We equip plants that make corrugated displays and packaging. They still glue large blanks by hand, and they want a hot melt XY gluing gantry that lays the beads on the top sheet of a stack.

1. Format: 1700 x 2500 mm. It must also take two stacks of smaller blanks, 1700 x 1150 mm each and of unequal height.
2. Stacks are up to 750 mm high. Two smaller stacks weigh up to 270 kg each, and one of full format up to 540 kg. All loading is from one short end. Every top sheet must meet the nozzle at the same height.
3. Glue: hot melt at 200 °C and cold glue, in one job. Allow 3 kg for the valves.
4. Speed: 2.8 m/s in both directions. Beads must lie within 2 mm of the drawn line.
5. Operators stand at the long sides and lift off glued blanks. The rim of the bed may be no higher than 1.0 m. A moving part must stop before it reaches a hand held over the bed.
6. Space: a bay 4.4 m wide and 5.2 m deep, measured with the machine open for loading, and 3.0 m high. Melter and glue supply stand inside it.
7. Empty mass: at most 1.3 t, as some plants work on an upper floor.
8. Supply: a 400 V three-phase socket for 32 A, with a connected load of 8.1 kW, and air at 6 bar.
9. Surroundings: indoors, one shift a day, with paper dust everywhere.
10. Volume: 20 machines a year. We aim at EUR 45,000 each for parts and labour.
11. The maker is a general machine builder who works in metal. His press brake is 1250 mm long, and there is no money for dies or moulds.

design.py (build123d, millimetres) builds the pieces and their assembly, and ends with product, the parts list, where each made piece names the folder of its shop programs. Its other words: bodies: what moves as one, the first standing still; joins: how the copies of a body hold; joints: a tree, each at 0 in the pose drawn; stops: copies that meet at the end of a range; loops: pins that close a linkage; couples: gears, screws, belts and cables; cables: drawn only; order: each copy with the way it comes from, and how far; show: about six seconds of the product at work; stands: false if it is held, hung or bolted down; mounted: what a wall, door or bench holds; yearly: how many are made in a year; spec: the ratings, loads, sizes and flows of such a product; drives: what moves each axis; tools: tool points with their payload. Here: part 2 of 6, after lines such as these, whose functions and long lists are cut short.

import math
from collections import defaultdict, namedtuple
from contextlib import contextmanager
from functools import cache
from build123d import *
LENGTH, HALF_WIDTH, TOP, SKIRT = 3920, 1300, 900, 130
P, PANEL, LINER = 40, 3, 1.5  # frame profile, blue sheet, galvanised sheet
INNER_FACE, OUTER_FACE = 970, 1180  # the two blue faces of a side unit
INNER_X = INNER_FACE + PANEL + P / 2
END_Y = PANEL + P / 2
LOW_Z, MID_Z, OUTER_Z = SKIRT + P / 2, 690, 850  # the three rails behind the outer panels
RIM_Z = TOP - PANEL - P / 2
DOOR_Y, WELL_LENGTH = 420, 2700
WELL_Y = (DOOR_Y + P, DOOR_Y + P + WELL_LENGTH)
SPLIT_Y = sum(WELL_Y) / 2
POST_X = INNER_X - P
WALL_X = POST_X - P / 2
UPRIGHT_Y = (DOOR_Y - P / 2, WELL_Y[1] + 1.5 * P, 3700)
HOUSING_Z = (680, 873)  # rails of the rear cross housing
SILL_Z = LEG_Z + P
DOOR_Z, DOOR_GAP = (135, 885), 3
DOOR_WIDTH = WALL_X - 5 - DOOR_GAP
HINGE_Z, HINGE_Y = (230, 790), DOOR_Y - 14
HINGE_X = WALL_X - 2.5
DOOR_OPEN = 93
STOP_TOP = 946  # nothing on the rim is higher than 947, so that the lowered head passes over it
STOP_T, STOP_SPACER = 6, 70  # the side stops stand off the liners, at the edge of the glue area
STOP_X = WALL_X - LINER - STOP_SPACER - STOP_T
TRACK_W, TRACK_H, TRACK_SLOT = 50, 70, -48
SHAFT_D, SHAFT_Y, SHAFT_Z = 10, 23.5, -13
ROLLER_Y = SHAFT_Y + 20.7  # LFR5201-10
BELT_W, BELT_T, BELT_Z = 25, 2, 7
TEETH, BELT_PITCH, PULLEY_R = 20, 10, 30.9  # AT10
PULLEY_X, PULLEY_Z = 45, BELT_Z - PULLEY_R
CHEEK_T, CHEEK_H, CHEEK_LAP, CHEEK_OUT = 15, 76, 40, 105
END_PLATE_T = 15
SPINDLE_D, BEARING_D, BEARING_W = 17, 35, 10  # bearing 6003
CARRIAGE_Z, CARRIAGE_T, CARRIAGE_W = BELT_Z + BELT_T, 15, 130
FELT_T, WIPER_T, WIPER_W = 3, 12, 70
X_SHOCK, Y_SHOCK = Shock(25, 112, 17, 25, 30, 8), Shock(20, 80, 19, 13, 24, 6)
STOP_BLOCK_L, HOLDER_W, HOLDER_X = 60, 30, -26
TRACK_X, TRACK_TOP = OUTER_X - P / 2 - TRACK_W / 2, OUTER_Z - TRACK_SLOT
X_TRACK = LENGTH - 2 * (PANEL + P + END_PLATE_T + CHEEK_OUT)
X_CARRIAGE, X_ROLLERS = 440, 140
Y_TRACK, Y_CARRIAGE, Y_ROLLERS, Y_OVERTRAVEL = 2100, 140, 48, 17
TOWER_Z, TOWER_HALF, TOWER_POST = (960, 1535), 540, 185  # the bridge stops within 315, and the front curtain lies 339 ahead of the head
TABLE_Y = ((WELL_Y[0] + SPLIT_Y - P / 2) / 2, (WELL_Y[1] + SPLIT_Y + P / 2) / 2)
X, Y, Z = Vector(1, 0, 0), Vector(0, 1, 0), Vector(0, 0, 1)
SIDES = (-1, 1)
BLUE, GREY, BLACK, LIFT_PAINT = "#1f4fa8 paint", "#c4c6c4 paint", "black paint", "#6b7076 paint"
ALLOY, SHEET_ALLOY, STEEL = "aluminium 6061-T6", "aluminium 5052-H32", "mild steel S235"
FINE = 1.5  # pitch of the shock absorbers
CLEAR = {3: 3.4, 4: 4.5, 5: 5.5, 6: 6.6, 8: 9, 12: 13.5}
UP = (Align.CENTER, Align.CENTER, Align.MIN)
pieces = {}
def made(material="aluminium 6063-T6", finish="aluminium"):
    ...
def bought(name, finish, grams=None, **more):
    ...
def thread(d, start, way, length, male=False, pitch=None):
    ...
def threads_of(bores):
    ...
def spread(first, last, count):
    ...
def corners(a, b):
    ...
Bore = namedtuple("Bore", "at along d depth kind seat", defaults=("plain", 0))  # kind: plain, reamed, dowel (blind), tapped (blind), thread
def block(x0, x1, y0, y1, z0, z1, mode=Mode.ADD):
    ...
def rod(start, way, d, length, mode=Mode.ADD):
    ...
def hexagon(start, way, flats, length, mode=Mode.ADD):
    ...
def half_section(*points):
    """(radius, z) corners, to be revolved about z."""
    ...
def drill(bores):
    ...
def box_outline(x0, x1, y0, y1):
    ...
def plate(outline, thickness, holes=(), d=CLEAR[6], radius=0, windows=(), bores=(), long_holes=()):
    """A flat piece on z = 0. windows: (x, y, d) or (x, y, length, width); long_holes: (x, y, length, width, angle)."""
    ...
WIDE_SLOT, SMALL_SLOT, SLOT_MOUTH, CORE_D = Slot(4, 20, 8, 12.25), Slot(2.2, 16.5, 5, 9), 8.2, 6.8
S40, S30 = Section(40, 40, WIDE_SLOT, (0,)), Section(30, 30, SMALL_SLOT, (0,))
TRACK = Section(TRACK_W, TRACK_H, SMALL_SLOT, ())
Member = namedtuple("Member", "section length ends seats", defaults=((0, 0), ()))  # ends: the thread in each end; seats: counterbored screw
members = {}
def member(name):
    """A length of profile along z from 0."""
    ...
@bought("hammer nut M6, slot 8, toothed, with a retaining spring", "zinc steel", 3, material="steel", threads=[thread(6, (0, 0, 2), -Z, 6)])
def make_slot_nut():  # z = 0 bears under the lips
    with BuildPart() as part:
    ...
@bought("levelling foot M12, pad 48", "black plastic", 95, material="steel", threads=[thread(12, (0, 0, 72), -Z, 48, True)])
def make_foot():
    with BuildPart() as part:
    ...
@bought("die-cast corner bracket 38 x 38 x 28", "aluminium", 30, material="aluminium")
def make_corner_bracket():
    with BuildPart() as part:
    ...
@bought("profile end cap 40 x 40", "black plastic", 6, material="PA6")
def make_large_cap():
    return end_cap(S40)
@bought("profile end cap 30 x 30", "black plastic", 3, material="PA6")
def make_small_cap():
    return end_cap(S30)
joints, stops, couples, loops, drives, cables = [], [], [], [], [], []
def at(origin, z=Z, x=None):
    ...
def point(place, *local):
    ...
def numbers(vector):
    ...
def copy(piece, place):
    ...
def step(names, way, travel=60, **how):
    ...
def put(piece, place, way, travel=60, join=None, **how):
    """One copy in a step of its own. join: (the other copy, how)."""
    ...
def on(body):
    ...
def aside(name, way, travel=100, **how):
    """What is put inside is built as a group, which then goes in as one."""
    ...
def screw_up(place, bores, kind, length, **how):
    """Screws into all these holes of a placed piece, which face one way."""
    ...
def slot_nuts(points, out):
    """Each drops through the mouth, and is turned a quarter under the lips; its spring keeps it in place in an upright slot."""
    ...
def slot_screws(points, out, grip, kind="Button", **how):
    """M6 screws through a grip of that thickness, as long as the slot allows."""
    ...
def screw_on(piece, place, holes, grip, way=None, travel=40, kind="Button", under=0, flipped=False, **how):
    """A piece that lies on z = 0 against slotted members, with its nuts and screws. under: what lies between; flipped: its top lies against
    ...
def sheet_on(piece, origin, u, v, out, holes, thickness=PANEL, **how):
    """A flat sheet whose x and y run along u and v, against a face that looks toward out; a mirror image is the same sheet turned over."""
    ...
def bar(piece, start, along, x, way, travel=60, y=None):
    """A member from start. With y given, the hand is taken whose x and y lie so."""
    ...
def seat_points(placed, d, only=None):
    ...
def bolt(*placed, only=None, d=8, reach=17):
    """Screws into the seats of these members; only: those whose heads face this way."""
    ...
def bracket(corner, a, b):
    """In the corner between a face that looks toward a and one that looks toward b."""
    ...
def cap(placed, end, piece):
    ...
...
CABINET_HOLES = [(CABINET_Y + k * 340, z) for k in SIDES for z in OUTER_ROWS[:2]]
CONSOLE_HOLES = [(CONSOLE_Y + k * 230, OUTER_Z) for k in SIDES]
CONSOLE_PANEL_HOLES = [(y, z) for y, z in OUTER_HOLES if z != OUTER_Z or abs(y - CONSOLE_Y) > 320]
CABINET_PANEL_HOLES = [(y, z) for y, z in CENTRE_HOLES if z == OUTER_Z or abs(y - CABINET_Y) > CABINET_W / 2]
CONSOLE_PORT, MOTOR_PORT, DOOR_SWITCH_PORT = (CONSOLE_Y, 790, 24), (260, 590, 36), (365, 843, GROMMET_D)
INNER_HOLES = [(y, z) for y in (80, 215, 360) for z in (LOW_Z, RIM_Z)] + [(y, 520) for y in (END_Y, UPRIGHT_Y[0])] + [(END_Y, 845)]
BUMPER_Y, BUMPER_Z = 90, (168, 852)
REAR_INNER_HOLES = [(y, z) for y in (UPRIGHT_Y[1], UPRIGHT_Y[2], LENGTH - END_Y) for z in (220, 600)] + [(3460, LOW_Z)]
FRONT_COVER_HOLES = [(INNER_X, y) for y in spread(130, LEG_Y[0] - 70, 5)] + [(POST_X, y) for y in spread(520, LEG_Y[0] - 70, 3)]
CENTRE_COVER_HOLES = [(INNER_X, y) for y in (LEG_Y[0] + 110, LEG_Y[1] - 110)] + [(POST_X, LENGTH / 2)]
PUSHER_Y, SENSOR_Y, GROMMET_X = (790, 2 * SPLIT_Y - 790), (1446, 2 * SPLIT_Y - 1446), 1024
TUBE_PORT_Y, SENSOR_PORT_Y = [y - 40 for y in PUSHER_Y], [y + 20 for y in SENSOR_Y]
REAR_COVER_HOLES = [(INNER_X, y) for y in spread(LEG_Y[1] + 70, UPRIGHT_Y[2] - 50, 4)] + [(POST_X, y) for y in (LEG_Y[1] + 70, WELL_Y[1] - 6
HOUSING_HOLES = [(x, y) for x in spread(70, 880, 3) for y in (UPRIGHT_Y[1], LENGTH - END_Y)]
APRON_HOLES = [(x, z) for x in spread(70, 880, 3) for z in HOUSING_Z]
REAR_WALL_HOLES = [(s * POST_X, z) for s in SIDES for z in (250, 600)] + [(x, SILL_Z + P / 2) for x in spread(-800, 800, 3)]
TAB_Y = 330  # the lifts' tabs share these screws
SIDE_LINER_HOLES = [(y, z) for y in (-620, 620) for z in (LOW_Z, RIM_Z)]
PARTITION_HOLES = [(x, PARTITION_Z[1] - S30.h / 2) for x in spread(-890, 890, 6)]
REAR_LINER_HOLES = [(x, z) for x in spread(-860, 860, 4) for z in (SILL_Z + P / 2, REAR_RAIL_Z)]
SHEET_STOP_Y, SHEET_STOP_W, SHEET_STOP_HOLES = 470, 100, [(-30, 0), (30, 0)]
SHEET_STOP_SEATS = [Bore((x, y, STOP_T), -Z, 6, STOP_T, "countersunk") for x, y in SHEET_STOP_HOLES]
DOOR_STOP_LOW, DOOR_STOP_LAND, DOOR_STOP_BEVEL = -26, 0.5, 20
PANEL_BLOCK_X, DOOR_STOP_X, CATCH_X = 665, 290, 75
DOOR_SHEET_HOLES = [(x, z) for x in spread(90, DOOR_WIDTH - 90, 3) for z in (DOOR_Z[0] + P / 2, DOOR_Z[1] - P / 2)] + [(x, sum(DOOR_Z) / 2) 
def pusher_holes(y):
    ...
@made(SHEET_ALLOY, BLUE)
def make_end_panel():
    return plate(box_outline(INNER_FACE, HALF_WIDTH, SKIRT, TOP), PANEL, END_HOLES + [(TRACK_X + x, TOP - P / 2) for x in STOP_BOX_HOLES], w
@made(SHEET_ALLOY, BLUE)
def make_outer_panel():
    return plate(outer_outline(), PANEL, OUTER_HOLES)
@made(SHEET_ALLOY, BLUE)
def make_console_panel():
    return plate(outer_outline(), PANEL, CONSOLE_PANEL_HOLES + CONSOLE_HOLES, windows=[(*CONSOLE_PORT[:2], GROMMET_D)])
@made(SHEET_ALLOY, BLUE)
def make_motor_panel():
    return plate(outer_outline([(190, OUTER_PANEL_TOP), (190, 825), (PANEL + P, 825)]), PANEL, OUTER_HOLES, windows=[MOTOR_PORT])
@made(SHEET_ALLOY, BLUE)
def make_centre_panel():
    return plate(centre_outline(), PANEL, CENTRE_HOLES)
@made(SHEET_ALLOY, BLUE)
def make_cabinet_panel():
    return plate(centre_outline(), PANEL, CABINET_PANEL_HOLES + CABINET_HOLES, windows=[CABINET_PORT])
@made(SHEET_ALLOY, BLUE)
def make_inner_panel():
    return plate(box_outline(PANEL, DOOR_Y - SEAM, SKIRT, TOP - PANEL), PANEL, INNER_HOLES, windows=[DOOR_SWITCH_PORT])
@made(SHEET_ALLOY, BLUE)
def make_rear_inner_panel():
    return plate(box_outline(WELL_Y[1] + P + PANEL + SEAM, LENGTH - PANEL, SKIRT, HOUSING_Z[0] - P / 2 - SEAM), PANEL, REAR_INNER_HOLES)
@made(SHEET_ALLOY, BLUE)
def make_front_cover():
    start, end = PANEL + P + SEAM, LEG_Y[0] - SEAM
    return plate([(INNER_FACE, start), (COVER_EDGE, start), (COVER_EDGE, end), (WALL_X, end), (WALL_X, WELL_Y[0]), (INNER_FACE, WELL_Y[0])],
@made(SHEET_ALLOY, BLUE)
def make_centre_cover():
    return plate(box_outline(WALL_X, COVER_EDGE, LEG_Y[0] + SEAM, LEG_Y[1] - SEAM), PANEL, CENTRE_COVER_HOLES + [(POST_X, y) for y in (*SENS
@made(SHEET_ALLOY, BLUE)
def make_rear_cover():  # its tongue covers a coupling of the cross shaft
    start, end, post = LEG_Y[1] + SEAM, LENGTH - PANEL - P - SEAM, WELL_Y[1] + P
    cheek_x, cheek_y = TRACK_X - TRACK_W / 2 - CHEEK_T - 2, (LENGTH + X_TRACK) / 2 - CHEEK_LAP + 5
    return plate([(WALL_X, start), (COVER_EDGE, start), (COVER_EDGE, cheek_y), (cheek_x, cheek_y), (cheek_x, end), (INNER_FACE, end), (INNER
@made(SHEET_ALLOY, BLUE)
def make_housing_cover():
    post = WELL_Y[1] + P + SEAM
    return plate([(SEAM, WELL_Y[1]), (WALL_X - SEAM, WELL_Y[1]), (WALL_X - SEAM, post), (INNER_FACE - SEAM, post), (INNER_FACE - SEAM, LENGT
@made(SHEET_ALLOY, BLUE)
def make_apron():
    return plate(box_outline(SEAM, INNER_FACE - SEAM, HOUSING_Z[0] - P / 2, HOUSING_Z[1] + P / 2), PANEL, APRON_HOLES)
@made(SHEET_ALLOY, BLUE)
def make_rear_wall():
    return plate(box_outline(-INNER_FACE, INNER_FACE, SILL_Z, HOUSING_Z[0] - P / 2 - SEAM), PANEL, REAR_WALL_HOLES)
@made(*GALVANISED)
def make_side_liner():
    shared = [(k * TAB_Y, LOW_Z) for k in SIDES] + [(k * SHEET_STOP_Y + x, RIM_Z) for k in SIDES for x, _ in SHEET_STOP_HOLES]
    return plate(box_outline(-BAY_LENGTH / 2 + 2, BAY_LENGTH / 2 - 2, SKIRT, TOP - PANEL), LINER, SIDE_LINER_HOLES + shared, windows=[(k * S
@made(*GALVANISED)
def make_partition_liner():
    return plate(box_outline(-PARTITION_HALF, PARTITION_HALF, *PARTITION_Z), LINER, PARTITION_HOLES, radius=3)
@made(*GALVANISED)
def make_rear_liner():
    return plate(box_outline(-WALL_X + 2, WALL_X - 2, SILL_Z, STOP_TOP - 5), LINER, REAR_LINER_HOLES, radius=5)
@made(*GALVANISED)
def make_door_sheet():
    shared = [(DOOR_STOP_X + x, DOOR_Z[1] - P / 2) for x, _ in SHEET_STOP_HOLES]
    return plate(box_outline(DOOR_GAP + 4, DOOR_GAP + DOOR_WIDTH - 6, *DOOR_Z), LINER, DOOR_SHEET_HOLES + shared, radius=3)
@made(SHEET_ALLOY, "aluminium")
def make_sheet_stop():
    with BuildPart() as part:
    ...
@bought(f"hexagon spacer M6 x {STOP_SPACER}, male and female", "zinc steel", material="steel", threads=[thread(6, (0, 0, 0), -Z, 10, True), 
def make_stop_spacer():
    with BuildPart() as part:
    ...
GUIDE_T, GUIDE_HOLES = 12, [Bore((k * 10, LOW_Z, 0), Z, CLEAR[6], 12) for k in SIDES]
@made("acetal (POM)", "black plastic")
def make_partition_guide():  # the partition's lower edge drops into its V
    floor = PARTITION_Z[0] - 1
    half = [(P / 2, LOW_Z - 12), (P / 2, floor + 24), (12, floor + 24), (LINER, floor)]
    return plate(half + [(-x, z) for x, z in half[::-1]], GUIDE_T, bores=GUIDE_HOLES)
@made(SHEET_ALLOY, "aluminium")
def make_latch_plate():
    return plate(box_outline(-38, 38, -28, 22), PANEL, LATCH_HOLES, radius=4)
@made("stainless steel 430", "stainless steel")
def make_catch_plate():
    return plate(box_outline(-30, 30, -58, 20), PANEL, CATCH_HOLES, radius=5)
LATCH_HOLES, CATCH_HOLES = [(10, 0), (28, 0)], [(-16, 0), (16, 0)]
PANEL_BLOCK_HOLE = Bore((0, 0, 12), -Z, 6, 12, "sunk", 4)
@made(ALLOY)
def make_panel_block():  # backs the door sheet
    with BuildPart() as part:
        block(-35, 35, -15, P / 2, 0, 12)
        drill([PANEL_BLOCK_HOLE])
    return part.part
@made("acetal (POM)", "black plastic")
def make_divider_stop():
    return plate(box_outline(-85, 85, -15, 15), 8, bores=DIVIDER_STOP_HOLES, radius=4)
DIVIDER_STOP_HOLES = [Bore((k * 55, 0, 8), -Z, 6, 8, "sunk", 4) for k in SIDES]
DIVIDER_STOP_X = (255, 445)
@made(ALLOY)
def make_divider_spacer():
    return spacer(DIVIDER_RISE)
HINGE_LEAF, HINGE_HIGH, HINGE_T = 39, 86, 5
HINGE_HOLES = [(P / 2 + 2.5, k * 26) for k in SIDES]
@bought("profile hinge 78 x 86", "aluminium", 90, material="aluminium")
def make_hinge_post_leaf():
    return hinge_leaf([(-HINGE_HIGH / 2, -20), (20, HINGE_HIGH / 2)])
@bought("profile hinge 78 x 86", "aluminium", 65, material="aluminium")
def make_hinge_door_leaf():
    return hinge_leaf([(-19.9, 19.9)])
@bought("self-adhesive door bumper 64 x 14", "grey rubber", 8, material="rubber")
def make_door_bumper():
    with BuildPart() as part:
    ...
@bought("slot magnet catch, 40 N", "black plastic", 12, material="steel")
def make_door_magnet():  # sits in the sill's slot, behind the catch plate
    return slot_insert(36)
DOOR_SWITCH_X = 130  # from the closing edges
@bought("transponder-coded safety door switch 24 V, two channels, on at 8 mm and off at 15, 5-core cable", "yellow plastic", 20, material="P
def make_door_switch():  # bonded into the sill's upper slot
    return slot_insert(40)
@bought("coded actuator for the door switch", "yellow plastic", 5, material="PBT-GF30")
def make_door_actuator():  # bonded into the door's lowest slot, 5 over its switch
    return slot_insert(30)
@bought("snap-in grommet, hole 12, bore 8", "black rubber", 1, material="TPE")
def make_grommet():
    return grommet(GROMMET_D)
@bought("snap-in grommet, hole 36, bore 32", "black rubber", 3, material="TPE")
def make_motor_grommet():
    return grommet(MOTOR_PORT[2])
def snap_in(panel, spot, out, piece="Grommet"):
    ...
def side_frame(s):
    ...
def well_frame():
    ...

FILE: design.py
def base_frame():
    well, sides = well_frame(), {}
    for s in SIDES:
        with aside(f"side frame {s}", X * s):
            sides[s] = side_frame(s)
            slot_nuts([f[0] for rail in well[s] for f in seat_points(rail, 6)], -X * s)
        bolt(*well[s], d=6)
    for y in (UPRIGHT_Y[1], LENGTH - END_Y):
        for z, side in zip(HOUSING_Z, (Z, -Z)):
            bar("Housing rail", (P / 2 - INNER_X, y, z), X, Z, Y, 50)
            for s in SIDES:
                bracket((s * (INNER_X - P / 2), y, z + side.Z * P / 2), side, -X * s)
    return sides


def side_liners():
    for y in TABLE_Y:
        for s in SIDES:
            slot_nuts([Vector(s * WALL_X, y + k * TAB_Y, LOW_Z) for k in SIDES], -X * s)
            stops = [[Vector(s * WALL_X, y + k * SHEET_STOP_Y + x, RIM_Z) for x, _ in SHEET_STOP_HOLES] for k in SIDES]
            slot_nuts(stops[0] + stops[1], -X * s)
            sheet_on("Side liner", (s * WALL_X, y, 0), Y, Z, -X * s, SIDE_LINER_HOLES, LINER)


def rear_liner():
    sheet_on("Rear liner", (0, WELL_Y[1], 0), X, Z, -Y, REAR_LINER_HOLES, LINER, way=Z, travel=850)


def sheet_stops():
    for y in TABLE_Y:
        for s in SIDES:
            for k in SIDES:
                place = at((s * (STOP_X + STOP_T), y + k * SHEET_STOP_Y, RIM_Z), -X * s, -Y * s)
                step([copy("Stop spacer", place * Pos(x, 0, -STOP_SPACER)) for x, _ in SHEET_STOP_HOLES], -X * s, 30)
                put("Sheet stop", place, -X * s)
                screw_up(place, SHEET_STOP_SEATS, "Flat", 16)


def partition():
    """It lifts out, with the bridge at the rear: for blanks that span both tables, and to slide a stack through onto the rear one."""
    for s in SIDES:
        screw_on("Partition guide", at((s * WALL_X, SPLIT_Y - LINER / 2, 0), -X * s, -Y * s), [b.at[:2] for b in GUIDE_HOLES], GUIDE_T)
        slot_screws([Vector(s * POST_X, DIVIDER_Y, TOP - PANEL)], Z, PANEL, "Cap")  # its head locates the divider
    with aside("partition", Z, TOP - PARTITION_Z[0] + 100), on("partition"):
        divider = bar("Divider", (-DIVIDER_HALF, DIVIDER_Y, TOP + S30.h / 2), X, Z, Z)
        for end in (0, 1):
            cap(divider, end, "Small cap")
        for x in DIVIDER_STOP_X:
            for z, out in ((TOP + S30.h, Z), (TOP, -Z)):
                screw_on("Divider stop", at((x, DIVIDER_Y, z), out, X), [b.at[:2] for b in DIVIDER_STOP_HOLES], 4)
        spots = [Vector(x, DIVIDER_Y, PARTITION_Z[1]) for x in PARTITION_POSTS]
        step([copy("Divider spacer", Pos(p)) for p in spots], -Z)
        with aside("partition wall", -Z):
            bar("Partition rail", (-PARTITION_HALF, DIVIDER_Y, PARTITION_Z[1] - S30.h / 2), X, Z, Z)
            slot_nuts(spots, Z)
            sheet_on("Partition liner", (0, SPLIT_Y, 0), X, Z, -Y, PARTITION_HOLES, LINER)
        slot_screws(spots, Z, DIVIDER_RISE + S30.h - SMALL_SLOT.depth, "Cap")
    slide("partition", "frame", (0, DIVIDER_Y, TOP), Z, (0, 5), [[divider.name, "Centre cover-1"]], lifts_off=True)  # so far the two heads guide it; above them it is free in the hands


def door(s):
    body, out, y = ("left door", "right door")[s > 0], X * s, DOOR_Y + P / 2
    heights = (DOOR_Z[0] + P / 2, DOOR_Z[1] - P / 2)
    magnet = put("Door magnet", at((s * CATCH_X, DOOR_Y, SILL_Z + P / 2), -Y, X), -Y, join=("Sill-1", "glue"))
    put("Door switch", at((s * DOOR_SWITCH_X, y, SILL_Z + P), Z, X), Z, join=("Sill-1", "glue"))
    hinges = [at((s * HINGE_X, DOOR_Y, z), -Y, out) for z in HINGE_Z]
    for place in hinges:
        slot_nuts([point(place, x, h) for x, h in HINGE_HOLES], -Y)
    with aside(body, -Y, 600), on(body):
        low = bar("Door rail", (s * DOOR_GAP, y, heights[0]), out, -Z, Z)
        for x in (DOOR_GAP + P / 2, DOOR_GAP + DOOR_WIDTH - P / 2):
            stile = bar("Door stile", (s * x, y, DOOR_Z[0] + P), Z, X, Z)
        bolt(low)
        put("Door actuator", at((s * DOOR_SWITCH_X, y, DOOR_Z[0]), -Z, X), -Z, join=(low.name, "glue"))
        top = bar("Door rail", (s * DOOR_GAP, y, heights[1]), out, Z, Z)
        bolt(top)
        for z, up in ((DOOR_Z[0] + P, Z), (DOOR_Z[1] - P, -Z)):
            screw_on("Panel block", at((s * PANEL_BLOCK_X, y, z), up, X * up.Z), [(0, 0)], PANEL_BLOCK_HOLE.depth - PANEL_BLOCK_HOLE.seat)
        stop = at((s * DOOR_STOP_X, DOOR_Y + P + LINER, heights[1]), Y, -X)
        spots = [point(stop, x, 0, -LINER) for x, _ in SHEET_STOP_HOLES]
        slot_nuts(spots, Y)
        sheet_on("Door sheet", (0, DOOR_Y + P, 0), out, Z, Y, DOOR_SHEET_HOLES, LINER)
        put("Door sheet stop", stop, Y)
        slot_screws(spots, Y, LINER + STOP_T, "Flat")
        catch = screw_on("Catch plate", at((s * CATCH_X, DOOR_Y, heights[0]), -Y, X), CATCH_HOLES, PANEL)
        if s > 0:
            screw_on("Latch plate", at((0, DOOR_Y, heights[1]), -Y, X), LATCH_HOLES, PANEL)
        for place in hinges:
            turned = place * Rot(0, 0, 180)
            spots = [point(turned, x, h) for x, h in HINGE_HOLES]
            slot_nuts(spots, -Y)
            with on("frame"):
                fixed = copy("Hinge post leaf", place)
            step([fixed, copy("Hinge door leaf", turned)], -Y)
            slot_screws(spots, -Y, HINGE_T)
    for place in hinges:
        slot_screws([point(place, x, h) for x, h in HINGE_HOLES], -Y, HINGE_T)
    joints.append({"name": body, "type": "hinge", "on": "frame", "moves": body, "at": [s * HINGE_X, HINGE_Y, HINGE_Z[0]], "axis": [0, 0, s], "range": [0, DOOR_OPEN],
                   "holds_by": [magnet, catch], **({"after": {"right door": DOOR_OPEN}} if s < 0 else {})})
    stops.append({"joint": body, "at": 0, "between": [catch, magnet]})
    stops.append({"joint": body, "at": DOOR_OPEN, "between": [top.name, f"Door bumper-{3 + s}"]})


@made(SHEET_ALLOY, "aluminium")
def make_door_sheet_stop():  # its lower edge is bevelled, so that a rising stack slides onto it
    with BuildPart() as part:
        block(-SHEET_STOP_W / 2, SHEET_STOP_W / 2, DOOR_STOP_LOW, STOP_TOP - DOOR_Z[1] + P / 2, 0, STOP_T)
        fillet(part.edges().filter_by(Axis.Z).group_by(Axis.Y)[-1], 10)
        split(bisect_by=Plane((0, DOOR_STOP_LOW, DOOR_STOP_LAND), z_dir=Z.rotate(Axis.X, DOOR_STOP_BEVEL)), keep=Keep.BOTTOM)
        drill(SHEET_STOP_SEATS)
    return part.part


def panels():
    sheet_on("Rear wall", (0, WELL_Y[1] + P, 0), X, Z, Y, REAR_WALL_HOLES)
    for s in SIDES:
        out, outer, inner = X * s, s * (OUTER_FACE - PANEL), s * (INNER_FACE + PANEL)
        if s > 0:
            slot_nuts([Vector(outer, y, z) for y, z in CONSOLE_HOLES + CABINET_HOLES], X)
        front = sheet_on("Console panel" if s > 0 else "Outer panel", (outer, 0, 0), Y, Z, out, CONSOLE_PANEL_HOLES if s > 0 else OUTER_HOLES)
        panel = sheet_on("Motor panel" if s > 0 else "Outer panel", (outer, LENGTH, 0), -Y, Z, out, OUTER_HOLES)
        if s > 0:
            snap_in(front, (OUTER_FACE, *CONSOLE_PORT[:2]), out)
            snap_in(panel, (OUTER_FACE, LENGTH - MOTOR_PORT[0], MOTOR_PORT[1]), out, "Motor grommet")
        sheet_on("Cabinet panel" if s > 0 else "Centre panel", (outer, 0, 0), Y, Z, out, CABINET_PANEL_HOLES if s > 0 else CENTRE_HOLES)
        panel = sheet_on("Inner panel", (inner, 0, 0), Y, Z, -out, INNER_HOLES)
        snap_in(panel, (s * INNER_FACE, *DOOR_SWITCH_PORT[:2]), -out)
        for z in BUMPER_Z:
            put("Door bumper", at((s * INNER_FACE, BUMPER_Y, z), -out, Y), -out, join=(panel, "glue"))
        sheet_on("Rear inner panel", (inner, 0, 0), Y, Z, -out, REAR_INNER_HOLES, path=[(-5 * s, 0, 0), (0, 900, 0)])
        for e, y in zip(SIDES, (PANEL, LENGTH - PANEL)):
            slot_nuts([Vector(s * TRACK_X + x, y, TOP - P / 2) for x in STOP_BOX_HOLES], Y * e)
            snap_in(sheet_on("End panel", (0, y, 0), out, Z, Y * e, END_HOLES), (s * TRACK_X, y + e * PANEL, STOP_CABLE_Z), Y * e)
        sheet_on("Apron", (0, LENGTH - PANEL, 0), out, Z, Y, APRON_HOLES)
        sheet_on("Housing cover", (0, 0, HOUSING_Z[1] + P / 2), out, Y, Z, HOUSING_HOLES)


def top_covers():
    for s in SIDES:
        slot_nuts([Vector(s * x, y, TOP - PANEL) for x, y in pusher_holes(PUSHER_Y[0]) + pusher_holes(PUSHER_Y[1]) + [(POST_X, y) for y in (*SENSOR_Y, DIVIDER_Y)]], Z)
        for piece, holes, ports in (("Front cover", FRONT_COVER_HOLES, TUBE_PORT_Y[:1]), ("Centre cover", CENTRE_COVER_HOLES, SENSOR_PORT_Y), ("Rear cover", REAR_COVER_HOLES, TUBE_PORT_Y[1:])):
            cover = sheet_on(piece, (0, 0, TOP - PANEL), X * s, Y, Z, holes)
            for y in ports:
                snap_in(cover, (s * GROMMET_X, y, TOP), Z)


# ================================================================ belt axes: one design serves both X tracks and the Y beam
members.update({"X track": Member(TRACK, X_TRACK), "Y beam": Member(TRACK, Y_TRACK)})

@made()
def make_x_track():
    return member("X track")


@made()
def make_y_beam():
    return member("Y beam")


def guide_shaft(track):
    """Its groove is extruded 10 +0.3/-0, so that it slides in; the lips are then rolled down onto it."""
    length = track - 2 * CHEEK_LAP - 4
    with BuildPart() as part:
        rod((-length / 2, 0, 0), X, SHAFT_D, length)
        chamfer(part.edges().filter_by(GeomType.CIRCLE), 0.8)
    return part.part


@bought("hardened and ground shaft 10 h6 x 3510", "steel", material="steel")
def make_x_guide_shaft():
    return guide_shaft(X_TRACK)


@bought("hardened and ground shaft 10 h6 x 2016", "steel", material="steel")
def make_y_guide_shaft():
    return guide_shaft(Y_TRACK)


BELT_SAG = 1.2


def belt(track):
    """The back of the belt; its teeth, and the gap between its two ends in the jaws, are left off"""
    with BuildPart() as part:
        with BuildSketch(Plane.XZ):
            with Locations((0, PULLEY_Z - BELT_SAG)):
                SlotCenterToCenter(track + 2 * PULLEY_X, 2 * (PULLEY_R + BELT_SAG + BELT_T))
                SlotCenterToCenter(track + 2 * PULLEY_X, 2 * (PULLEY_R + BELT_SAG), mode=Mode.SUBTRACT)
        extrude(amount=BELT_W / 2, both=True)
    return part.part


@bought("toothed belt 25 AT10, steel cord, open, 7550 long", "black rubber", 1190, material="TPU")
def make_x_belt():
    return belt(X_TRACK)


@bought("toothed belt 25 AT10, steel cord, open, 4560 long", "black rubber", 720, material="TPU")
def make_y_belt():
    return belt(Y_TRACK)


PULLEY_BORE, PULLEY_SCREW_Z, SPINDLE_OUT = 20, 20, 72


@bought("toothed pulley 20 AT10 x 25, bore 20 H7 with keyway", "aluminium", material="aluminium", threads=[thread(5, (-20, 0, PULLEY_SCREW_Z), X, 10)])
def make_pulley():
    with BuildPart() as part:
        with BuildSketch():
            Circle(PULLEY_R)
            with PolarLocations(PULLEY_R - 2.4, TEETH):
                Polygon((0, -2.55), (3, -3.9), (3, 3.9), (0, 2.55), align=None, mode=Mode.SUBTRACT)
        extrude(amount=14, both=True)
        for k in SIDES:
            rod((0, 0, k * 14), Z * k, 68, 1.5)
        rod((0, 0, -24), Z, 40, 48)
        rod((0, 0, -24), Z, PULLEY_BORE, 48, Mode.SUBTRACT)
        block(0, 12.8, -3, 3, -24, 24, Mode.SUBTRACT)
        rod((-20, 0, PULLEY_SCREW_Z), X, 5, 12, Mode.SUBTRACT)
    return part.part


@bought("ISO4026 M5x8", "blackened steel")
def make_set_screw():
    with BuildPart() as part:
        rod((0, 0, 0), -Z, 5, 8)
        hexagon((0, 0, 0), -Z, 2.5, 3, Mode.SUBTRACT)
    return part.part


PULLEY_KEY, END_KEY, END_KEY_Z = (6, 28), (5, 22), 58  # DIN 6885 width and length


def key(width, length):
    with BuildPart() as part:
        with BuildSketch(Plane.YZ):
            SlotOverall(length, width, rotation=90)
        extrude(amount=width)
    return part.part


@bought("parallel key DIN 6885 A 6 x 6 x 28", "steel", material="steel")
def make_pulley_key():
    return key(*PULLEY_KEY)


@bought("parallel key DIN 6885 A 5 x 5 x 22", "steel", material="steel")
def make_gearhead_key():
    return key(*END_KEY)


Keyway = namedtuple("Keyway", "z floor width length")
PULLEY_WAY, END_WAY = Keyway(0, PULLEY_BORE / 2 - 3.5, *PULLEY_KEY), Keyway(END_KEY_Z, SPINDLE_D / 2 - 3, *END_KEY)
SPINDLE_IN = TRACK_W / 2 + BEARING_W


def spindle(low, high, keyways):
    """Bearing seats 17 k5 on both sides of the pulley seat"""
    r, big, shoulder = SPINDLE_D / 2, PULLEY_BORE / 2, TRACK_W / 2
    half = lambda k, end: [(big - 0.5, k * shoulder), (r, k * shoulder), (r, k * (end - 1)), (r - 1, k * end), (0, k * end)]
    with BuildPart() as part:
        revolve(half_section(*half(-1, low)[::-1], (big, 0.5 - shoulder), (big, shoulder - 0.5), *half(1, high)), Axis.Z)
        for way in keyways:
            with BuildSketch(Plane.YZ.offset(way.floor)):
                with Locations((0, way.z)):
                    SlotOverall(way.length, way.width, rotation=90)
            extrude(amount=5, mode=Mode.SUBTRACT)
    return part.part


@made("steel C45", "steel")
def make_idler_spindle():
    return spindle(SPINDLE_IN, SPINDLE_IN, [])


@made("steel C45", "steel")
def make_drive_spindle():
    return spindle(SPINDLE_IN, SPINDLE_OUT, [PULLEY_WAY, END_WAY])


@made("steel C45", "steel")
def make_through_spindle():
    return spindle(SPINDLE_OUT, SPINDLE_OUT, [PULLEY_WAY, END_WAY])


def ring(inner, outer, height):
    with BuildPart() as part:
        rod((0, 0, 0), Z, outer, height)
        rod((0, 0, 0), Z, inner, height, Mode.SUBTRACT)
    return part.part


def raceway(play):
    r, middle = 11.4 + play, BEARING_W / 2
    return [(r, 0), (r, middle - 2 + play), (r - 1, middle - 2 + play), (r - 1, middle + 2 - play), (r, middle + 2 - play), (r, BEARING_W)]


@bought("BEARING 6003", "steel")
def make_bearing_inner_ring():
    with BuildPart() as part:
        revolve(half_section((SPINDLE_D / 2, 0), *raceway(0), (SPINDLE_D / 2, BEARING_W)), Axis.Z)
    return part.part


@bought("BEARING 6003", "steel")
def make_bearing_outer_ring():
    with BuildPart() as part:
        revolve(half_section((BEARING_D / 2, BEARING_W), *raceway(0.03)[::-1], (BEARING_D / 2, 0)), Axis.Z)
    return part.part


WAVE_GAP, WAVE_T, WAVE_PRESS = 1.5, 0.4, 0.2


@bought("wave spring washer 29.5 x 34.5 x 0.4, free height 3", "blackened steel", material="spring steel", flexible=True)
def make_wave_washer():  # behind the floating bearing, it takes up the scatter of the track's width
    wave = [(x, (WAVE_GAP + WAVE_PRESS - WAVE_T) * (k % 2)) for k, x in enumerate(spread(-20, 20, 5))]
    with BuildPart() as part:
        with BuildSketch(Plane.XZ):
            Polygon(*wave, *[(x, z + WAVE_T) for x, z in wave[::-1]], align=None)
        extrude(amount=20, both=True)
        add(ring(29.5, 34.5, 2 * WAVE_GAP), mode=Mode.INTERSECT)
    return part.part


DOWEL_D, DOWEL_L, DOWEL_IN = 6, 24, 9


@bought(f"ISO2338 {DOWEL_D}x{DOWEL_L}", "steel")
def make_dowel():  # one in each cheek lines the two bearings up
    with BuildPart() as part:
        rod((0, 0, 0), Z, DOWEL_D, DOWEL_L)
        chamfer(part.edges().filter_by(GeomType.CIRCLE), 0.6)
    return part.part


CHEEK_BORE, GEAR_HOLES, HOLDER_SCREW_Z = 29, corners(48, 13), (-30, -8)
CHEEK_SLOT_HOLES = [Bore((x, TRACK_SLOT - PULLEY_Z, CHEEK_T), -Z, 6, CHEEK_T, "sunk", 6.5) for x in (-30, -11)]
CHEEK_END_Y, CHEEK_LID_X = 26, (5, 78)
CHEEK_EDGE_HOLES = [Bore((CHEEK_OUT, k * CHEEK_END_Y, CHEEK_T / 2), -X, 6, 13, "tapped") for k in SIDES] + [Bore((x, CHEEK_H / 2, CHEEK_T / 2), -Y, 4, 8, "tapped") for x in CHEEK_LID_X] + [Bore((CHEEK_OUT, 0, CHEEK_T / 2), -X, DOWEL_D, DOWEL_IN + 1, "dowel")]
CHEEK_GEAR_HOLES = [Bore((PULLEY_X + x, y, CHEEK_T), -Z, 6, CHEEK_T, "threaded") for x, y in GEAR_HOLES]
CHEEK_HOLDER_HOLES = [Bore((HOLDER_X, z - PULLEY_Z, CHEEK_T), -Z, 8, CHEEK_T, "threaded") for z in HOLDER_SCREW_Z]
FIXED_SEAT, FLOATING_SEAT = BEARING_W, BEARING_W + WAVE_GAP


def cheek(seat, more=()):
    """One side of a pulley housing: x runs from the track's end, the bearing seat 35 H7 opens to z = 0."""
    with BuildPart() as part:
        block(-CHEEK_LAP, CHEEK_OUT, -CHEEK_H / 2, CHEEK_H / 2, 0, CHEEK_T)
        chamfer(part.edges().filter_by(Axis.Z).group_by(Axis.X)[0], 5)
        rod((PULLEY_X, 0, 0), Z, BEARING_D, seat, Mode.SUBTRACT)
        rod((PULLEY_X, 0, 0), Z, CHEEK_BORE, CHEEK_T, Mode.SUBTRACT)
        with Locations((PULLEY_X, 0, 0)):
            Cone(BEARING_D / 2 + 0.5, BEARING_D / 2, 0.5, align=UP, mode=Mode.SUBTRACT)
        drill([*CHEEK_SLOT_HOLES, *CHEEK_EDGE_HOLES, *more])
    return part.part


@made(ALLOY)
def make_cheek():
    return cheek(FIXED_SEAT)


@made(ALLOY)
def make_cheek_mirrored():
    return mirror(cheek(FLOATING_SEAT), Plane.XY)


@made(ALLOY)
def make_x_motor_cheek():
    return cheek(FIXED_SEAT, CHEEK_GEAR_HOLES)


@made(ALLOY, "black anodised aluminium")
def make_y_motor_cheek():
    return mirror(cheek(FLOATING_SEAT, CHEEK_GEAR_HOLES + CHEEK_HOLDER_HOLES), Plane.XY)


@made(ALLOY, "black anodised aluminium")
def make_y_idler_cheek():
    return mirror(cheek(FLOATING_SEAT, CHEEK_HOLDER_HOLES), Plane.XY)


CHEEK_Y = TRACK_W / 2 + CHEEK_T / 2
LID_HOLES = [Bore((x, k * CHEEK_Y, 2), -Z, CLEAR[4], 2) for x in CHEEK_LID_X for k in SIDES]


@made(SHEET_ALLOY, "aluminium")
def make_pulley_lid():
    return plate(box_outline(-20, CHEEK_OUT, -CHEEK_Y - CHEEK_T / 2, CHEEK_Y + CHEEK_T / 2), 2, radius=2, bores=LID_HOLES)

pieces["Beam pulley lid"] = {**pieces["Pulley lid"], "finish": "black anodised aluminium"}
make_beam_pulley_lid = make_pulley_lid
END_PLATE_HOLES = [Bore((a, b, END_PLATE_T), -Z, 6, END_PLATE_T, "sunk", 6.5) for a, b in corners(CHEEK_Y, CHEEK_END_Y)]
END_PLATE_DOWELS = [Bore((k * CHEEK_Y, 0, END_PLATE_T), -Z, DOWEL_D, END_PLATE_T, "reamed") for k in SIDES]
END_PLATE_TAPS = [Bore((k * END_PLATE_BOLT, TOP - P / 2 - TRACK_TOP - PULLEY_Z, END_PLATE_T), -Z, 8, END_PLATE_T, "threaded") for k in SIDES]


@made(ALLOY)
def make_end_plate():
    return plate(box_outline(-CHEEK_Y - CHEEK_T / 2, CHEEK_Y + CHEEK_T / 2, -CHEEK_H / 2, CHEEK_H / 2), END_PLATE_T, bores=END_PLATE_HOLES + END_PLATE_TAPS + END_PLATE_DOWELS)


# ---------------------------------------------------------------- carriages
ROLLER_W, ECCENTRIC, SPIGOT_D = 16, 0.75, 16
BUSH_H = CARRIAGE_Z - SHAFT_Z - ROLLER_W / 2


@bought("profiled track roller LFR5201-10-2Z", "steel", 80, material="steel")
def make_track_roller():
    with BuildPart() as part:
        with BuildSketch(Plane.XZ):
            Polygon((6, -8), (9.5, -8), (9.5, -7.5), (17.5, -7.5), (17.5, 7.5), (9.5, 7.5), (9.5, 8), (6, 8), align=None)
            with Locations((ROLLER_Y - SHAFT_Y, 0)):
                Circle(SHAFT_D / 2 + 0.02, mode=Mode.SUBTRACT)
        revolve(axis=Axis.Z)
    return part.part


ROLLER_BOLT = ROLLER_W + BUSH_H + CARRIAGE_T + 16


@bought("track roller bolt M12 x 61, low head, hexagon socket at both ends", "zinc steel", 60, material="steel", threads=[thread(12, (0, 0, -ROLLER_BOLT), Z, 24, True)])
def make_roller_bolt():  # a key in its tip holds it from above while the eccentric is set
    with BuildPart() as part:
        rod((0, 0, 0), Z, 18, 5)
        rod((0, 0, 0), -Z, 12, ROLLER_BOLT)
        hexagon((0, 0, 5), -Z, 6, 4, Mode.SUBTRACT)
        hexagon((0, 0, -ROLLER_BOLT), Z, 6, 6, Mode.SUBTRACT)
    return part.part


def roller_bush(throw):
    with BuildPart() as part:
        rod((throw, 0, 0), Z, SPIGOT_D, CARRIAGE_T - 2)
        hexagon((throw, 0, 0), -Z, 22, 8)
        rod((0, 0, 0), -Z, 18, BUSH_H)
        rod((0, 0, -BUSH_H), Z, 12, BUSH_H + CARRIAGE_T, Mode.SUBTRACT)
    return part.part


@bought("centric bush for track roller, 12 x 16", "zinc steel", material="steel")
def make_centric_bush():
    return roller_bush(0)


@bought("eccentric bush for track roller, 12 x 16, throw 0.75", "zinc steel", material="steel")
def make_eccentric_bush():
    return roller_bush(ECCENTRIC)


@bought("ISO7089 M12", "zinc steel")
def make_roller_washer():
    return ring(13, 24, 2.5)


JAW_L, JAW_T, JAW_X, JAW_Y, JAW_TRAVEL = 60, 8, 39, 19, 14  # the travel is one tooth and 4 of stretch, which gives an X belt 540 N
JAW_HOLES = [Bore((0, k * JAW_Y, 0), -Z, 6, JAW_T, "threaded") for k in SIDES]
JAW_GAPS, JAW_CHANNEL = spread(-25, 25, 6), BELT_W + 0.5
GROOVE_L, GROOVE_W, TOOTH_H, GROOVE_FLANK = 28.2, 5.2, 2.5, 30  # for AT10 teeth: 5.0 at the tip, 7.3 at the root, 2.5 high


def groove_floor():
    with BuildSketch(Plane.XY.offset(-BELT_T - TOOTH_H)) as floor:
        SlotOverall(GROOVE_L, GROOVE_W, rotation=90)
    return floor.sketch


@made(STEEL, "blackened steel")
def make_belt_jaw():  # its cross grooves take six teeth
    with BuildPart() as groove:
        extrude(groove_floor(), BELT_T + TOOTH_H + 0.1, dir=Z, taper=-GROOVE_FLANK)
    with BuildPart() as part:
        block(-JAW_L / 2, JAW_L / 2, -TRACK_W / 2, TRACK_W / 2, -JAW_T, 0)
        block(-JAW_L / 2, JAW_L / 2, -JAW_CHANNEL / 2, JAW_CHANNEL / 2, -BELT_T, 0, Mode.SUBTRACT)
        with Locations([(x, 0) for x in JAW_GAPS]):
            add(groove.part, mode=Mode.SUBTRACT)
        drill(JAW_HOLES)
    return part.part


TENSION_L, TENSION_T, DRAW_SCREW = 20, 12, 90
TENSION_BOLTS = [Bore((0, k * JAW_Y, TENSION_T), -Z, CLEAR[6], TENSION_T) for k in SIDES]
ANCHOR_HOLES = [*TENSION_BOLTS, Bore((-TENSION_L / 2, 0, TENSION_T / 2), X, CLEAR[6], TENSION_L)]
TENSION_HOLES = [*TENSION_BOLTS, Bore((-TENSION_L / 2, 0, TENSION_T / 2), X, 6, TENSION_L, "threaded")]


def tension_bar(bores):
    return plate(box_outline(-TENSION_L / 2, TENSION_L / 2, -TRACK_W / 2, TRACK_W / 2), TENSION_T, bores=bores)


@made(STEEL, "blackened steel")
def make_tension_anchor():  # over the fixed jaw; the draw screw's head bears on it
    return tension_bar(ANCHOR_HOLES)


@made(STEEL, "blackened steel")
def make_tension_block():  # over the sliding jaw; the draw screw pulls both along the carriage's long holes
    return tension_bar(TENSION_HOLES)


WIPER_SCREW = 24
WIPER_HOLES = [Bore((k * WIPER_SCREW, CARRIAGE_Z + CARRIAGE_T / 2, 0), Z, CLEAR[5], WIPER_T) for k in SIDES]


def wiper(thickness, play):
    with BuildPart() as part:
        with BuildSketch():
            RectangleRounded(WIPER_W, 2 * (CARRIAGE_Z + CARRIAGE_T), 3)
            with Locations((0, CARRIAGE_Z + 1)):
                Rectangle(TRACK_W + 2, 60, align=(Align.CENTER, Align.MAX), mode=Mode.SUBTRACT)
            with Locations([(k * SHAFT_Y, SHAFT_Z) for k in SIDES]):
                Circle(SHAFT_D / 2 + play, mode=Mode.SUBTRACT)
        extrude(amount=thickness)
        drill(WIPER_HOLES)
    return part.part


@made("felt", "grey felt")
def make_wiper_felt():  # oiled
    return wiper(FELT_T, 0)


@made("acetal (POM)", "black plastic")
def make_wiper():
    return wiper(WIPER_T, 0.6)


pieces["White wiper"] = {**pieces["Wiper"], "finish": "white plastic"}
make_white_wiper = make_wiper


JAW_SLOTS = [(JAW_X, k * JAW_Y, JAW_TRAVEL + 7, 7, 0) for k in SIDES]


def carriage_holes(length, rollers):
    """The eccentric bushes are on the -y side."""
    bushes = [Bore((x + ECCENTRIC * (y < 0), y, CARRIAGE_T), -Z, SPIGOT_D, CARRIAGE_T, "reamed") for x, y in corners(rollers, ROLLER_Y)]
    clamps = [Bore((-JAW_X, k * JAW_Y, CARRIAGE_T), -Z, CLEAR[6], CARRIAGE_T) for k in SIDES]
    ends = [Bore((x, y, CARRIAGE_T / 2), -X * math.copysign(1, x), 5, 12, "tapped") for x, y in corners(length / 2, WIPER_SCREW)]
    return bushes + clamps + ends


BEAM_POST_T, BEAM_POST_BOLT = 20, 24
BEAM_POST_X = Y_TRACK / 2 + CHEEK_OUT
CHAIN_ARM_HOLE, CABLE_WINDOW = 30, (-65, 52, 56, 16)
SHOCK_Y, X_SHOCK_Z = 54, -16  # the absorbers' axes, in a track's frame
STRIKER_L, STRIKER_W, STRIKER_H, STRIKER_SCREW = 50, 20, 35, 13
STRIKER_X = (X_CARRIAGE - STRIKER_L) / 2
STRIKER_SEATS = [Bore((e * STRIKER_X + k * STRIKER_SCREW, SHOCK_Y, CARRIAGE_T), -Z, 8, CARRIAGE_T, "sunk", 8.5) for e in SIDES for k in SIDES]
X_CARRIAGE_BOLTS = [Bore((x, y, 0), Z, 8, CARRIAGE_T, "sunk", 8.5) for x, y in [(k * TOWER_POST, 0) for k in SIDES] + [(k * BEAM_POST_BOLT, TRACK_X - BEAM_POST_X - BEAM_POST_T / 2) for k in SIDES]]
X_CARRIAGE_HOLES = carriage_holes(X_CARRIAGE, X_ROLLERS) + X_CARRIAGE_BOLTS + STRIKER_SEATS + [Bore((CABLE_WINDOW[0] + k * CHAIN_ARM_HOLE + 100, CARRIAGE_W / 2, CARRIAGE_T / 2), -Y, 6, 12, "tapped") for k in SIDES]


@made(ALLOY)
def make_x_carriage():  # +y is toward the well
    return plate(box_outline(-X_CARRIAGE / 2, X_CARRIAGE / 2, -CARRIAGE_W / 2, CARRIAGE_W / 2), CARRIAGE_T, radius=3, windows=[CABLE_WINDOW], bores=X_CARRIAGE_HOLES, long_holes=JAW_SLOTS)


STRIKER_TAPS = [Bore((k * STRIKER_SCREW, 0, 0), -Z, 8, 17, "tapped") for k in SIDES]


@made(STEEL, "blackened steel")
def make_striker():  # hangs under a carriage's end; it works the limit switch, and then meets the shock absorber
    with BuildPart() as part:
        block(-STRIKER_L / 2, STRIKER_L / 2, -STRIKER_W / 2, STRIKER_W / 2, -STRIKER_H, 0)
        drill(STRIKER_TAPS)
    return part.part


TONGUE_W, TONGUE_TOP = 84, 263
SLIDE_Y, SLIDE_L, SLIDE_T, SLIDE_HOLES = 138, 130, 30, corners(22, 40)
HEAD_BOX_Y, HEAD_BOX_HOLES, LIFT_VALVE_Y = 240, [(-28, 0), (28, 0)], (110, 150)
Y_CARRIAGE_BOLTS = [Bore((x, SLIDE_Y + y, 0), Z, CLEAR[5], CARRIAGE_T) for x, y in SLIDE_HOLES] + [Bore((x, HEAD_BOX_Y, 0), Z, CLEAR[5], CARRIAGE_T) for x, _ in HEAD_BOX_HOLES]
LIFT_VALVE_TAPS = [Bore((-TONGUE_W / 2, y, CARRIAGE_T / 2), X, 4, 9, "tapped") for y in LIFT_VALVE_Y]
Y_CARRIAGE_HOLES = carriage_holes(Y_CARRIAGE, Y_ROLLERS) + Y_CARRIAGE_BOLTS + LIFT_VALVE_TAPS


@made(ALLOY)
def make_y_carriage():
    half = [(Y_CARRIAGE / 2, -CARRIAGE_W / 2), (Y_CARRIAGE / 2, CARRIAGE_W / 2), (TONGUE_W / 2, CARRIAGE_W / 2), (TONGUE_W / 2, TONGUE_TOP)]
    return plate(half + [(-x, y) for x, y in half[::-1]], CARRIAGE_T, radius=8, bores=Y_CARRIAGE_HOLES, long_holes=JAW_SLOTS)


def shock_thread(shock):
    return [thread(shock.d, (0, 0, shock.stand), -Z, shock.length, True, FINE)]


def shock_absorber(shock):
    """z = 0 is the face of its block. The plunger stands out, and its stroke lies beyond the axis's range; it is one piece with the body"""
    with BuildPart() as part:
        rod((0, 0, shock.stand), -Z, shock.d, shock.length)
        rod((0, 0, shock.stand), Z, 8, shock.stroke)
        hexagon((0, 0, shock.stand - shock.length), Z, 8, 6, Mode.SUBTRACT)
    return part.part


def lock_nut(shock):
    with BuildPart() as part:
        hexagon((0, 0, 0), Z, shock.flats, shock.nut)
        rod((0, 0, 0), Z, shock.d, shock.nut, Mode.SUBTRACT)
    return part.part


@bought("hydraulic shock absorber M25 x 1.5, stroke 25, 136 J", "blackened steel", 270, material="steel", threads=shock_thread(X_SHOCK))
def make_buffer():  # two take the bridge's 267 J from full speed
    return shock_absorber(X_SHOCK)


@bought("hydraulic shock absorber M20 x 1.5, stroke 13, 41 J", "blackened steel", 130, material="steel", threads=shock_thread(Y_SHOCK))
def make_head_buffer():  # takes the head's 35 J from full speed
    return shock_absorber(Y_SHOCK)


@bought("lock nut M25 x 1.5", "blackened steel", material="steel", threads=[thread(X_SHOCK.d, (0, 0, 0), Z, X_SHOCK.nut, pitch=FINE)])
def make_buffer_nut():
    return lock_nut(X_SHOCK)


@bought("lock nut M20 x 1.5, steel", "blackened steel", material="steel", threads=[thread(Y_SHOCK.d, (0, 0, 0), Z, Y_SHOCK.nut, pitch=FINE)])
def make_head_buffer_nut():
    return lock_nut(Y_SHOCK)


STOP_BLOCK_Y, STOP_BLOCK_T, STOP_BLOCK_GROOVE = (-14, 51), 45, (SHAFT_Z - TRACK_SLOT, 14, 4.5)
STOP_BLOCK_BOLTS = [Bore((x, 0, STOP_BLOCK_T), -Z, 6, STOP_BLOCK_T, "sunk", 7.5) for x in spread(-20, 20, 3)]
STOP_BLOCK_TAP = Bore((STOP_BLOCK_L / 2, X_SHOCK_Z - TRACK_SLOT, SHOCK_Y - TRACK_W / 2), -X, X_SHOCK.d, STOP_BLOCK_L, "fine")


@made(ALLOY)
def make_stop_block():  # butts on the pulley's cheek, which leads a blow into the end frame
    with BuildPart() as part:
        y, wide, deep = STOP_BLOCK_GROOVE
        block(-STOP_BLOCK_L / 2, STOP_BLOCK_L / 2, *STOP_BLOCK_Y, 0, STOP_BLOCK_T)
        block(-STOP_BLOCK_L / 2, STOP_BLOCK_L / 2, y - wide / 2, y + wide / 2, 0, deep, Mode.SUBTRACT)  # clears the guide shaft
        drill([*STOP_BLOCK_BOLTS, STOP_BLOCK_TAP])
    return part.part


HOLDER_BOLTS = [Bore((0, z, HOLDER_W), -Z, 8, HOLDER_W, "sunk", 8.5) for z in HOLDER_SCREW_Z]
HOLDER_TAP = Bore((HOLDER_W / 2, CARRIAGE_Z + CARRIAGE_T / 2, HOLDER_W / 2), -X, Y_SHOCK.d, HOLDER_W, "fine")


@made(ALLOY, "black anodised aluminium")
def make_buffer_holder():  # on a cheek of the beam
    return plate(box_outline(-HOLDER_W / 2, HOLDER_W / 2, -42, 33), HOLDER_W, bores=[*HOLDER_BOLTS, HOLDER_TAP])


SWITCH_L = 30


@bought("inductive proximity switch, flat, 24 V PNP", "yellow plastic", 20, material="PBT-GF30")
def make_limit_switch():  # senses a striker, or the head of a roller bolt, 3 over it
    with BuildPart() as part:
        block(-SWITCH_L / 2, SWITCH_L / 2, -9, 9, 0, 8)
        block(-SWITCH_L / 2, SWITCH_L / 2, 9, 19, 0, 32)
        drill([Bore((0, 0, 0), Z, CLEAR[6], 8)])
    return part.part


# ---------------------------------------------------------------- servos and gearheads
Servo = namedtuple("Servo", "flange pilot circle shaft length screw")  # IEC servo flanges
X_SERVO, Y_SERVO = Servo(80, 70, 90, 19, 150, 6), Servo(60, 50, 70, 14, 118, 5)
SERVO_FLANGE_T, SERVO_SHAFT, GEAR_FLANGE_T, GEAR_HUB = 8, 30, 8, 26


def servo_holes(servo):
    reach = round(servo.circle / 2 * math.cos(math.radians(45)), 2)
    return corners(reach, reach)


def servo_plugs(servo):
    """Power, then encoder; both face +y."""
    return [Vector(0, servo.flange / 2 + 14, servo.length - back) for back in (44, 14)]


def servo_stator(servo):
    w, length = servo.flange, servo.length
    with BuildPart() as part:
        with BuildSketch():
            RectangleRounded(w, w, 4)
        extrude(amount=SERVO_FLANGE_T)
        with BuildSketch():
            Rectangle(w, w)
            with Locations(corners(w / 2, w / 2)):
                RectangleRounded(0.48 * w, 0.48 * w, 5, mode=Mode.SUBTRACT)
        extrude(amount=length - 28)
        rod((0, 0, 0), Z, w - 2, length)
        rod((0, 0, 0), -Z, servo.pilot, 2.5)
        for plug in servo_plugs(servo):
            rod(plug, -Y, 18, 20)
        rod((0, 0, -3), Z, servo.shaft + 0.1, length - 8, Mode.SUBTRACT)
        rod((0, 0, 15), Z, w / 2 + 1, length - 55, Mode.SUBTRACT)
        rod((0, 0, length - 22), Z, w / 2 + 1, 6, Mode.SUBTRACT)
        drill([Bore((x, y, 0), Z, CLEAR[servo.screw], SERVO_FLANGE_T) for x, y in servo_holes(servo)])
    return part.part


def servo_rotor(servo):
    with BuildPart() as part:
        rod((0, 0, -SERVO_SHAFT), Z, servo.shaft, SERVO_SHAFT + servo.length - 13)
        rod((0, 0, 15.05), Z, servo.flange / 2, servo.length - 55.1)
        rod((0, 0, servo.length - 20), Z, servo.flange / 2, 2)  # encoder disc
        block(0, servo.shaft / 2 + 2, -2.5, 2.5, 2 - SERVO_SHAFT, -8)  # its key
    return part.part


X_MOTOR, Y_MOTOR = "AC servo motor 230 V 750 W, 2.4 Nm, with 23-bit encoder", "AC servo motor 230 V 400 W, 1.27 Nm, with 23-bit encoder"
X_GEAR, Y_GEAR = "right-angle planetary gearbox 80, 5:1, hollow output", "planetary gearbox 60, 3:1, hollow output"
X_GEAR_AXIS, X_GEAR_FACE, Y_GEAR_FACE = 75, 75, 75
INPUT_SUNK, INPUT_SCREW = 4, 12  # the input hub under the motor's face, and its set screw from the hub's end


@bought(X_MOTOR, "black paint", 2100, material="aluminium")
def make_x_motor():
    return servo_stator(X_SERVO)


@bought(X_MOTOR, "steel", 700, material="steel")
def make_x_rotor():
    return servo_rotor(X_SERVO)


@bought(Y_MOTOR, "#b9bcc0 paint", 950, material="aluminium")
def make_y_motor():
    return servo_stator(Y_SERVO)


@bought(Y_MOTOR, "steel", 300, material="steel")
def make_y_rotor():
    return servo_rotor(Y_SERVO)


def gear_flange():
    block(-55, 55, -25, 25, 0, GEAR_FLANGE_T)
    rod((0, 0, 0), -Z, CHEEK_BORE, 3)
    drill([Bore((x, y, 0), Z, CLEAR[6], GEAR_FLANGE_T) for x, y in GEAR_HOLES])


def input_access(face, inward, side, hub_d):
    """Room for the set screw to turn with its hub, and a hole for the key."""
    middle = Vector(face) + inward * (INPUT_SUNK + INPUT_SCREW)
    rod(middle - inward * 4, inward, hub_d + 7, 8, Mode.SUBTRACT)
    rod(middle, side, 7, 50, Mode.SUBTRACT)


X_GEAR_TAPS = [Bore((a, -X_GEAR_FACE, X_GEAR_AXIS + b), Y, 6, 14, "tapped") for a, b in servo_holes(X_SERVO)]
Y_GEAR_TAPS = [Bore((a, b, Y_GEAR_FACE), -Z, 5, 12, "tapped") for a, b in servo_holes(Y_SERVO)]


@bought(X_GEAR, "aluminium", 3000, material="aluminium", threads=threads_of(X_GEAR_TAPS))
def make_x_gearbox():
    with BuildPart() as part:
        gear_flange()
        rod((0, 0, 0), Z, 76, 40)
        block(-40, 40, -X_GEAR_FACE, 40, X_GEAR_AXIS - 40, X_GEAR_AXIS + 40)
        rod((0, 0, -3), Z, GEAR_HUB + 0.1, 93.05, Mode.SUBTRACT)
        rod((0, -X_GEAR_FACE, X_GEAR_AXIS), Y, 30.1, X_GEAR_FACE - 13, Mode.SUBTRACT)
        rod((0, -X_GEAR_FACE, X_GEAR_AXIS), Y, X_SERVO.pilot, 3, Mode.SUBTRACT)
        input_access((0, -X_GEAR_FACE, X_GEAR_AXIS), Y, -X, 30)
        drill(X_GEAR_TAPS)
    return part.part


@bought(Y_GEAR, "#4a6fb5 paint", 700, material="aluminium", threads=threads_of(Y_GEAR_TAPS))
def make_y_gearbox():
    with BuildPart() as part:
        gear_flange()
        rod((0, 0, 0), Z, 60, Y_GEAR_FACE - 18)
        block(-30, 30, -30, 30, Y_GEAR_FACE - 18, Y_GEAR_FACE)
        rod((0, 0, -3), Z, GEAR_HUB + 0.1, Y_GEAR_FACE + 3, Mode.SUBTRACT)
        rod((0, 0, Y_GEAR_FACE), -Z, Y_SERVO.pilot, 3, Mode.SUBTRACT)
        input_access((0, 0, Y_GEAR_FACE), -Z, -Y, GEAR_HUB)
        drill(Y_GEAR_TAPS)
    return part.part


def input_tap(d):
    return [Bore((0, -d / 2, INPUT_SCREW), Y, 5, 7, "threaded")]


def hub(d, length, bore, depth, taps=()):
    """With a keyway. It is a light press on its shaft, or slides on and has a set screw."""
    with BuildPart() as part:
        rod((0, 0, 0), Z, d, length)
        rod((0, 0, 0), Z, bore + (0.02 if taps else -0.02), depth, Mode.SUBTRACT)
        block(0, bore / 2 + 2.3, -2.5, 2.5, 0, depth, Mode.SUBTRACT)
        drill(taps)
    return part.part


@bought(X_GEAR, "steel", 320, material="steel")
def make_x_gear_output():
    return hub(GEAR_HUB, 90, SPINDLE_D, 33)


@bought(X_GEAR, "steel", 250, material="steel", threads=threads_of(input_tap(30)))
def make_x_gear_input():
    return hub(30, X_GEAR_FACE - 13.1 - INPUT_SUNK, X_SERVO.shaft, SERVO_SHAFT - 3, input_tap(30))


@bought(Y_GEAR, "steel", 95, material="steel")
def make_y_gear_output():
    return hub(GEAR_HUB, 38, SPINDLE_D, 33)


@bought(Y_GEAR, "steel", 95, material="steel", threads=threads_of(input_tap(GEAR_HUB)))
def make_y_gear_input():
    return hub(GEAR_HUB, Y_GEAR_FACE - 38.1 - INPUT_SUNK, Y_SERVO.shaft, SERVO_SHAFT - 3, input_tap(GEAR_HUB))


# ---------------------------------------------------------------- cross shaft
CROSS_D, CROSS_WALL, STUB_L, STUB_PLUG, STUB_COLLAR = 30, 2, 34, 35, 6
STUB_END = TRACK_X - SPINDLE_OUT - 2
CROSS_L = 2 * (STUB_END - STUB_L - STUB_COLLAR)
COUPLING_SCREWS, COUPLING_L = corners(14, 18), 60


@made(STEEL, BLACK)
def make_cross_shaft():
    return ring(CROSS_D - 2 * CROSS_WALL, CROSS_D, CROSS_L)


@made("structural steel S355", BLACK)
def make_shaft_stub():
    plug, r, end = CROSS_D / 2 - CROSS_WALL - 0.05, SPINDLE_D / 2, STUB_COLLAR + STUB_L
    with BuildPart() as part:
        revolve(half_section((0, -STUB_PLUG), (plug - 1, -STUB_PLUG), (plug, 1 - STUB_PLUG), (plug, 0), (CROSS_D / 2, 0), (CROSS_D / 2, STUB_COLLAR), (r, STUB_COLLAR), (r, end - 1), (r - 1, end), (0, end)), Axis.Z)
    return part.part


def coupling_half(bores):
    with BuildPart() as part:
        rod((0, 0, -COUPLING_L / 2), Z, 42, COUPLING_L)
        rod((0, 0, -COUPLING_L / 2), Z, SPINDLE_D, COUPLING_L, Mode.SUBTRACT)
        block(-21, 21, -21, 0.4, -COUPLING_L, COUPLING_L, Mode.SUBTRACT)
        drill(bores)
    return part.part


COUPLING_SEATS = [Bore((x, 21, z), -Y, 4, 21, "sunk", 13) for x, z in COUPLING_SCREWS]
COUPLING_TAPS = [Bore((x, 0.4, z), Y, 4, 14, "threaded") for x, z in COUPLING_SCREWS]


@bought("two-piece clamp coupling 17 x 17, 60 Nm", "blackened steel", material="steel")
def make_coupling_cap():
    return coupling_half(COUPLING_SEATS)


@bought("two-piece clamp coupling 17 x 17, 60 Nm", "blackened steel", material="steel", threads=threads_of(COUPLING_TAPS))
def make_coupling_base():
    return coupling_half([b._replace(depth=21) for b in COUPLING_TAPS])


def hinge(name, parent, spot, axis, **more):
    joints.append({"name": name, "type": "hinge", "on": parent, "moves": name, "at": numbers(spot), "axis": numbers(axis), **more})


def slide(name, parent, spot, axis, travel, between, **more):
    joints.append({"name": name, "type": "slide", "on": parent, "moves": name, "at": numbers(spot), "axis": numbers(axis), "range": list(travel), **more})
    stops.extend({"joint": name, "at": end, "between": pair} for end, pair in zip(travel, between))
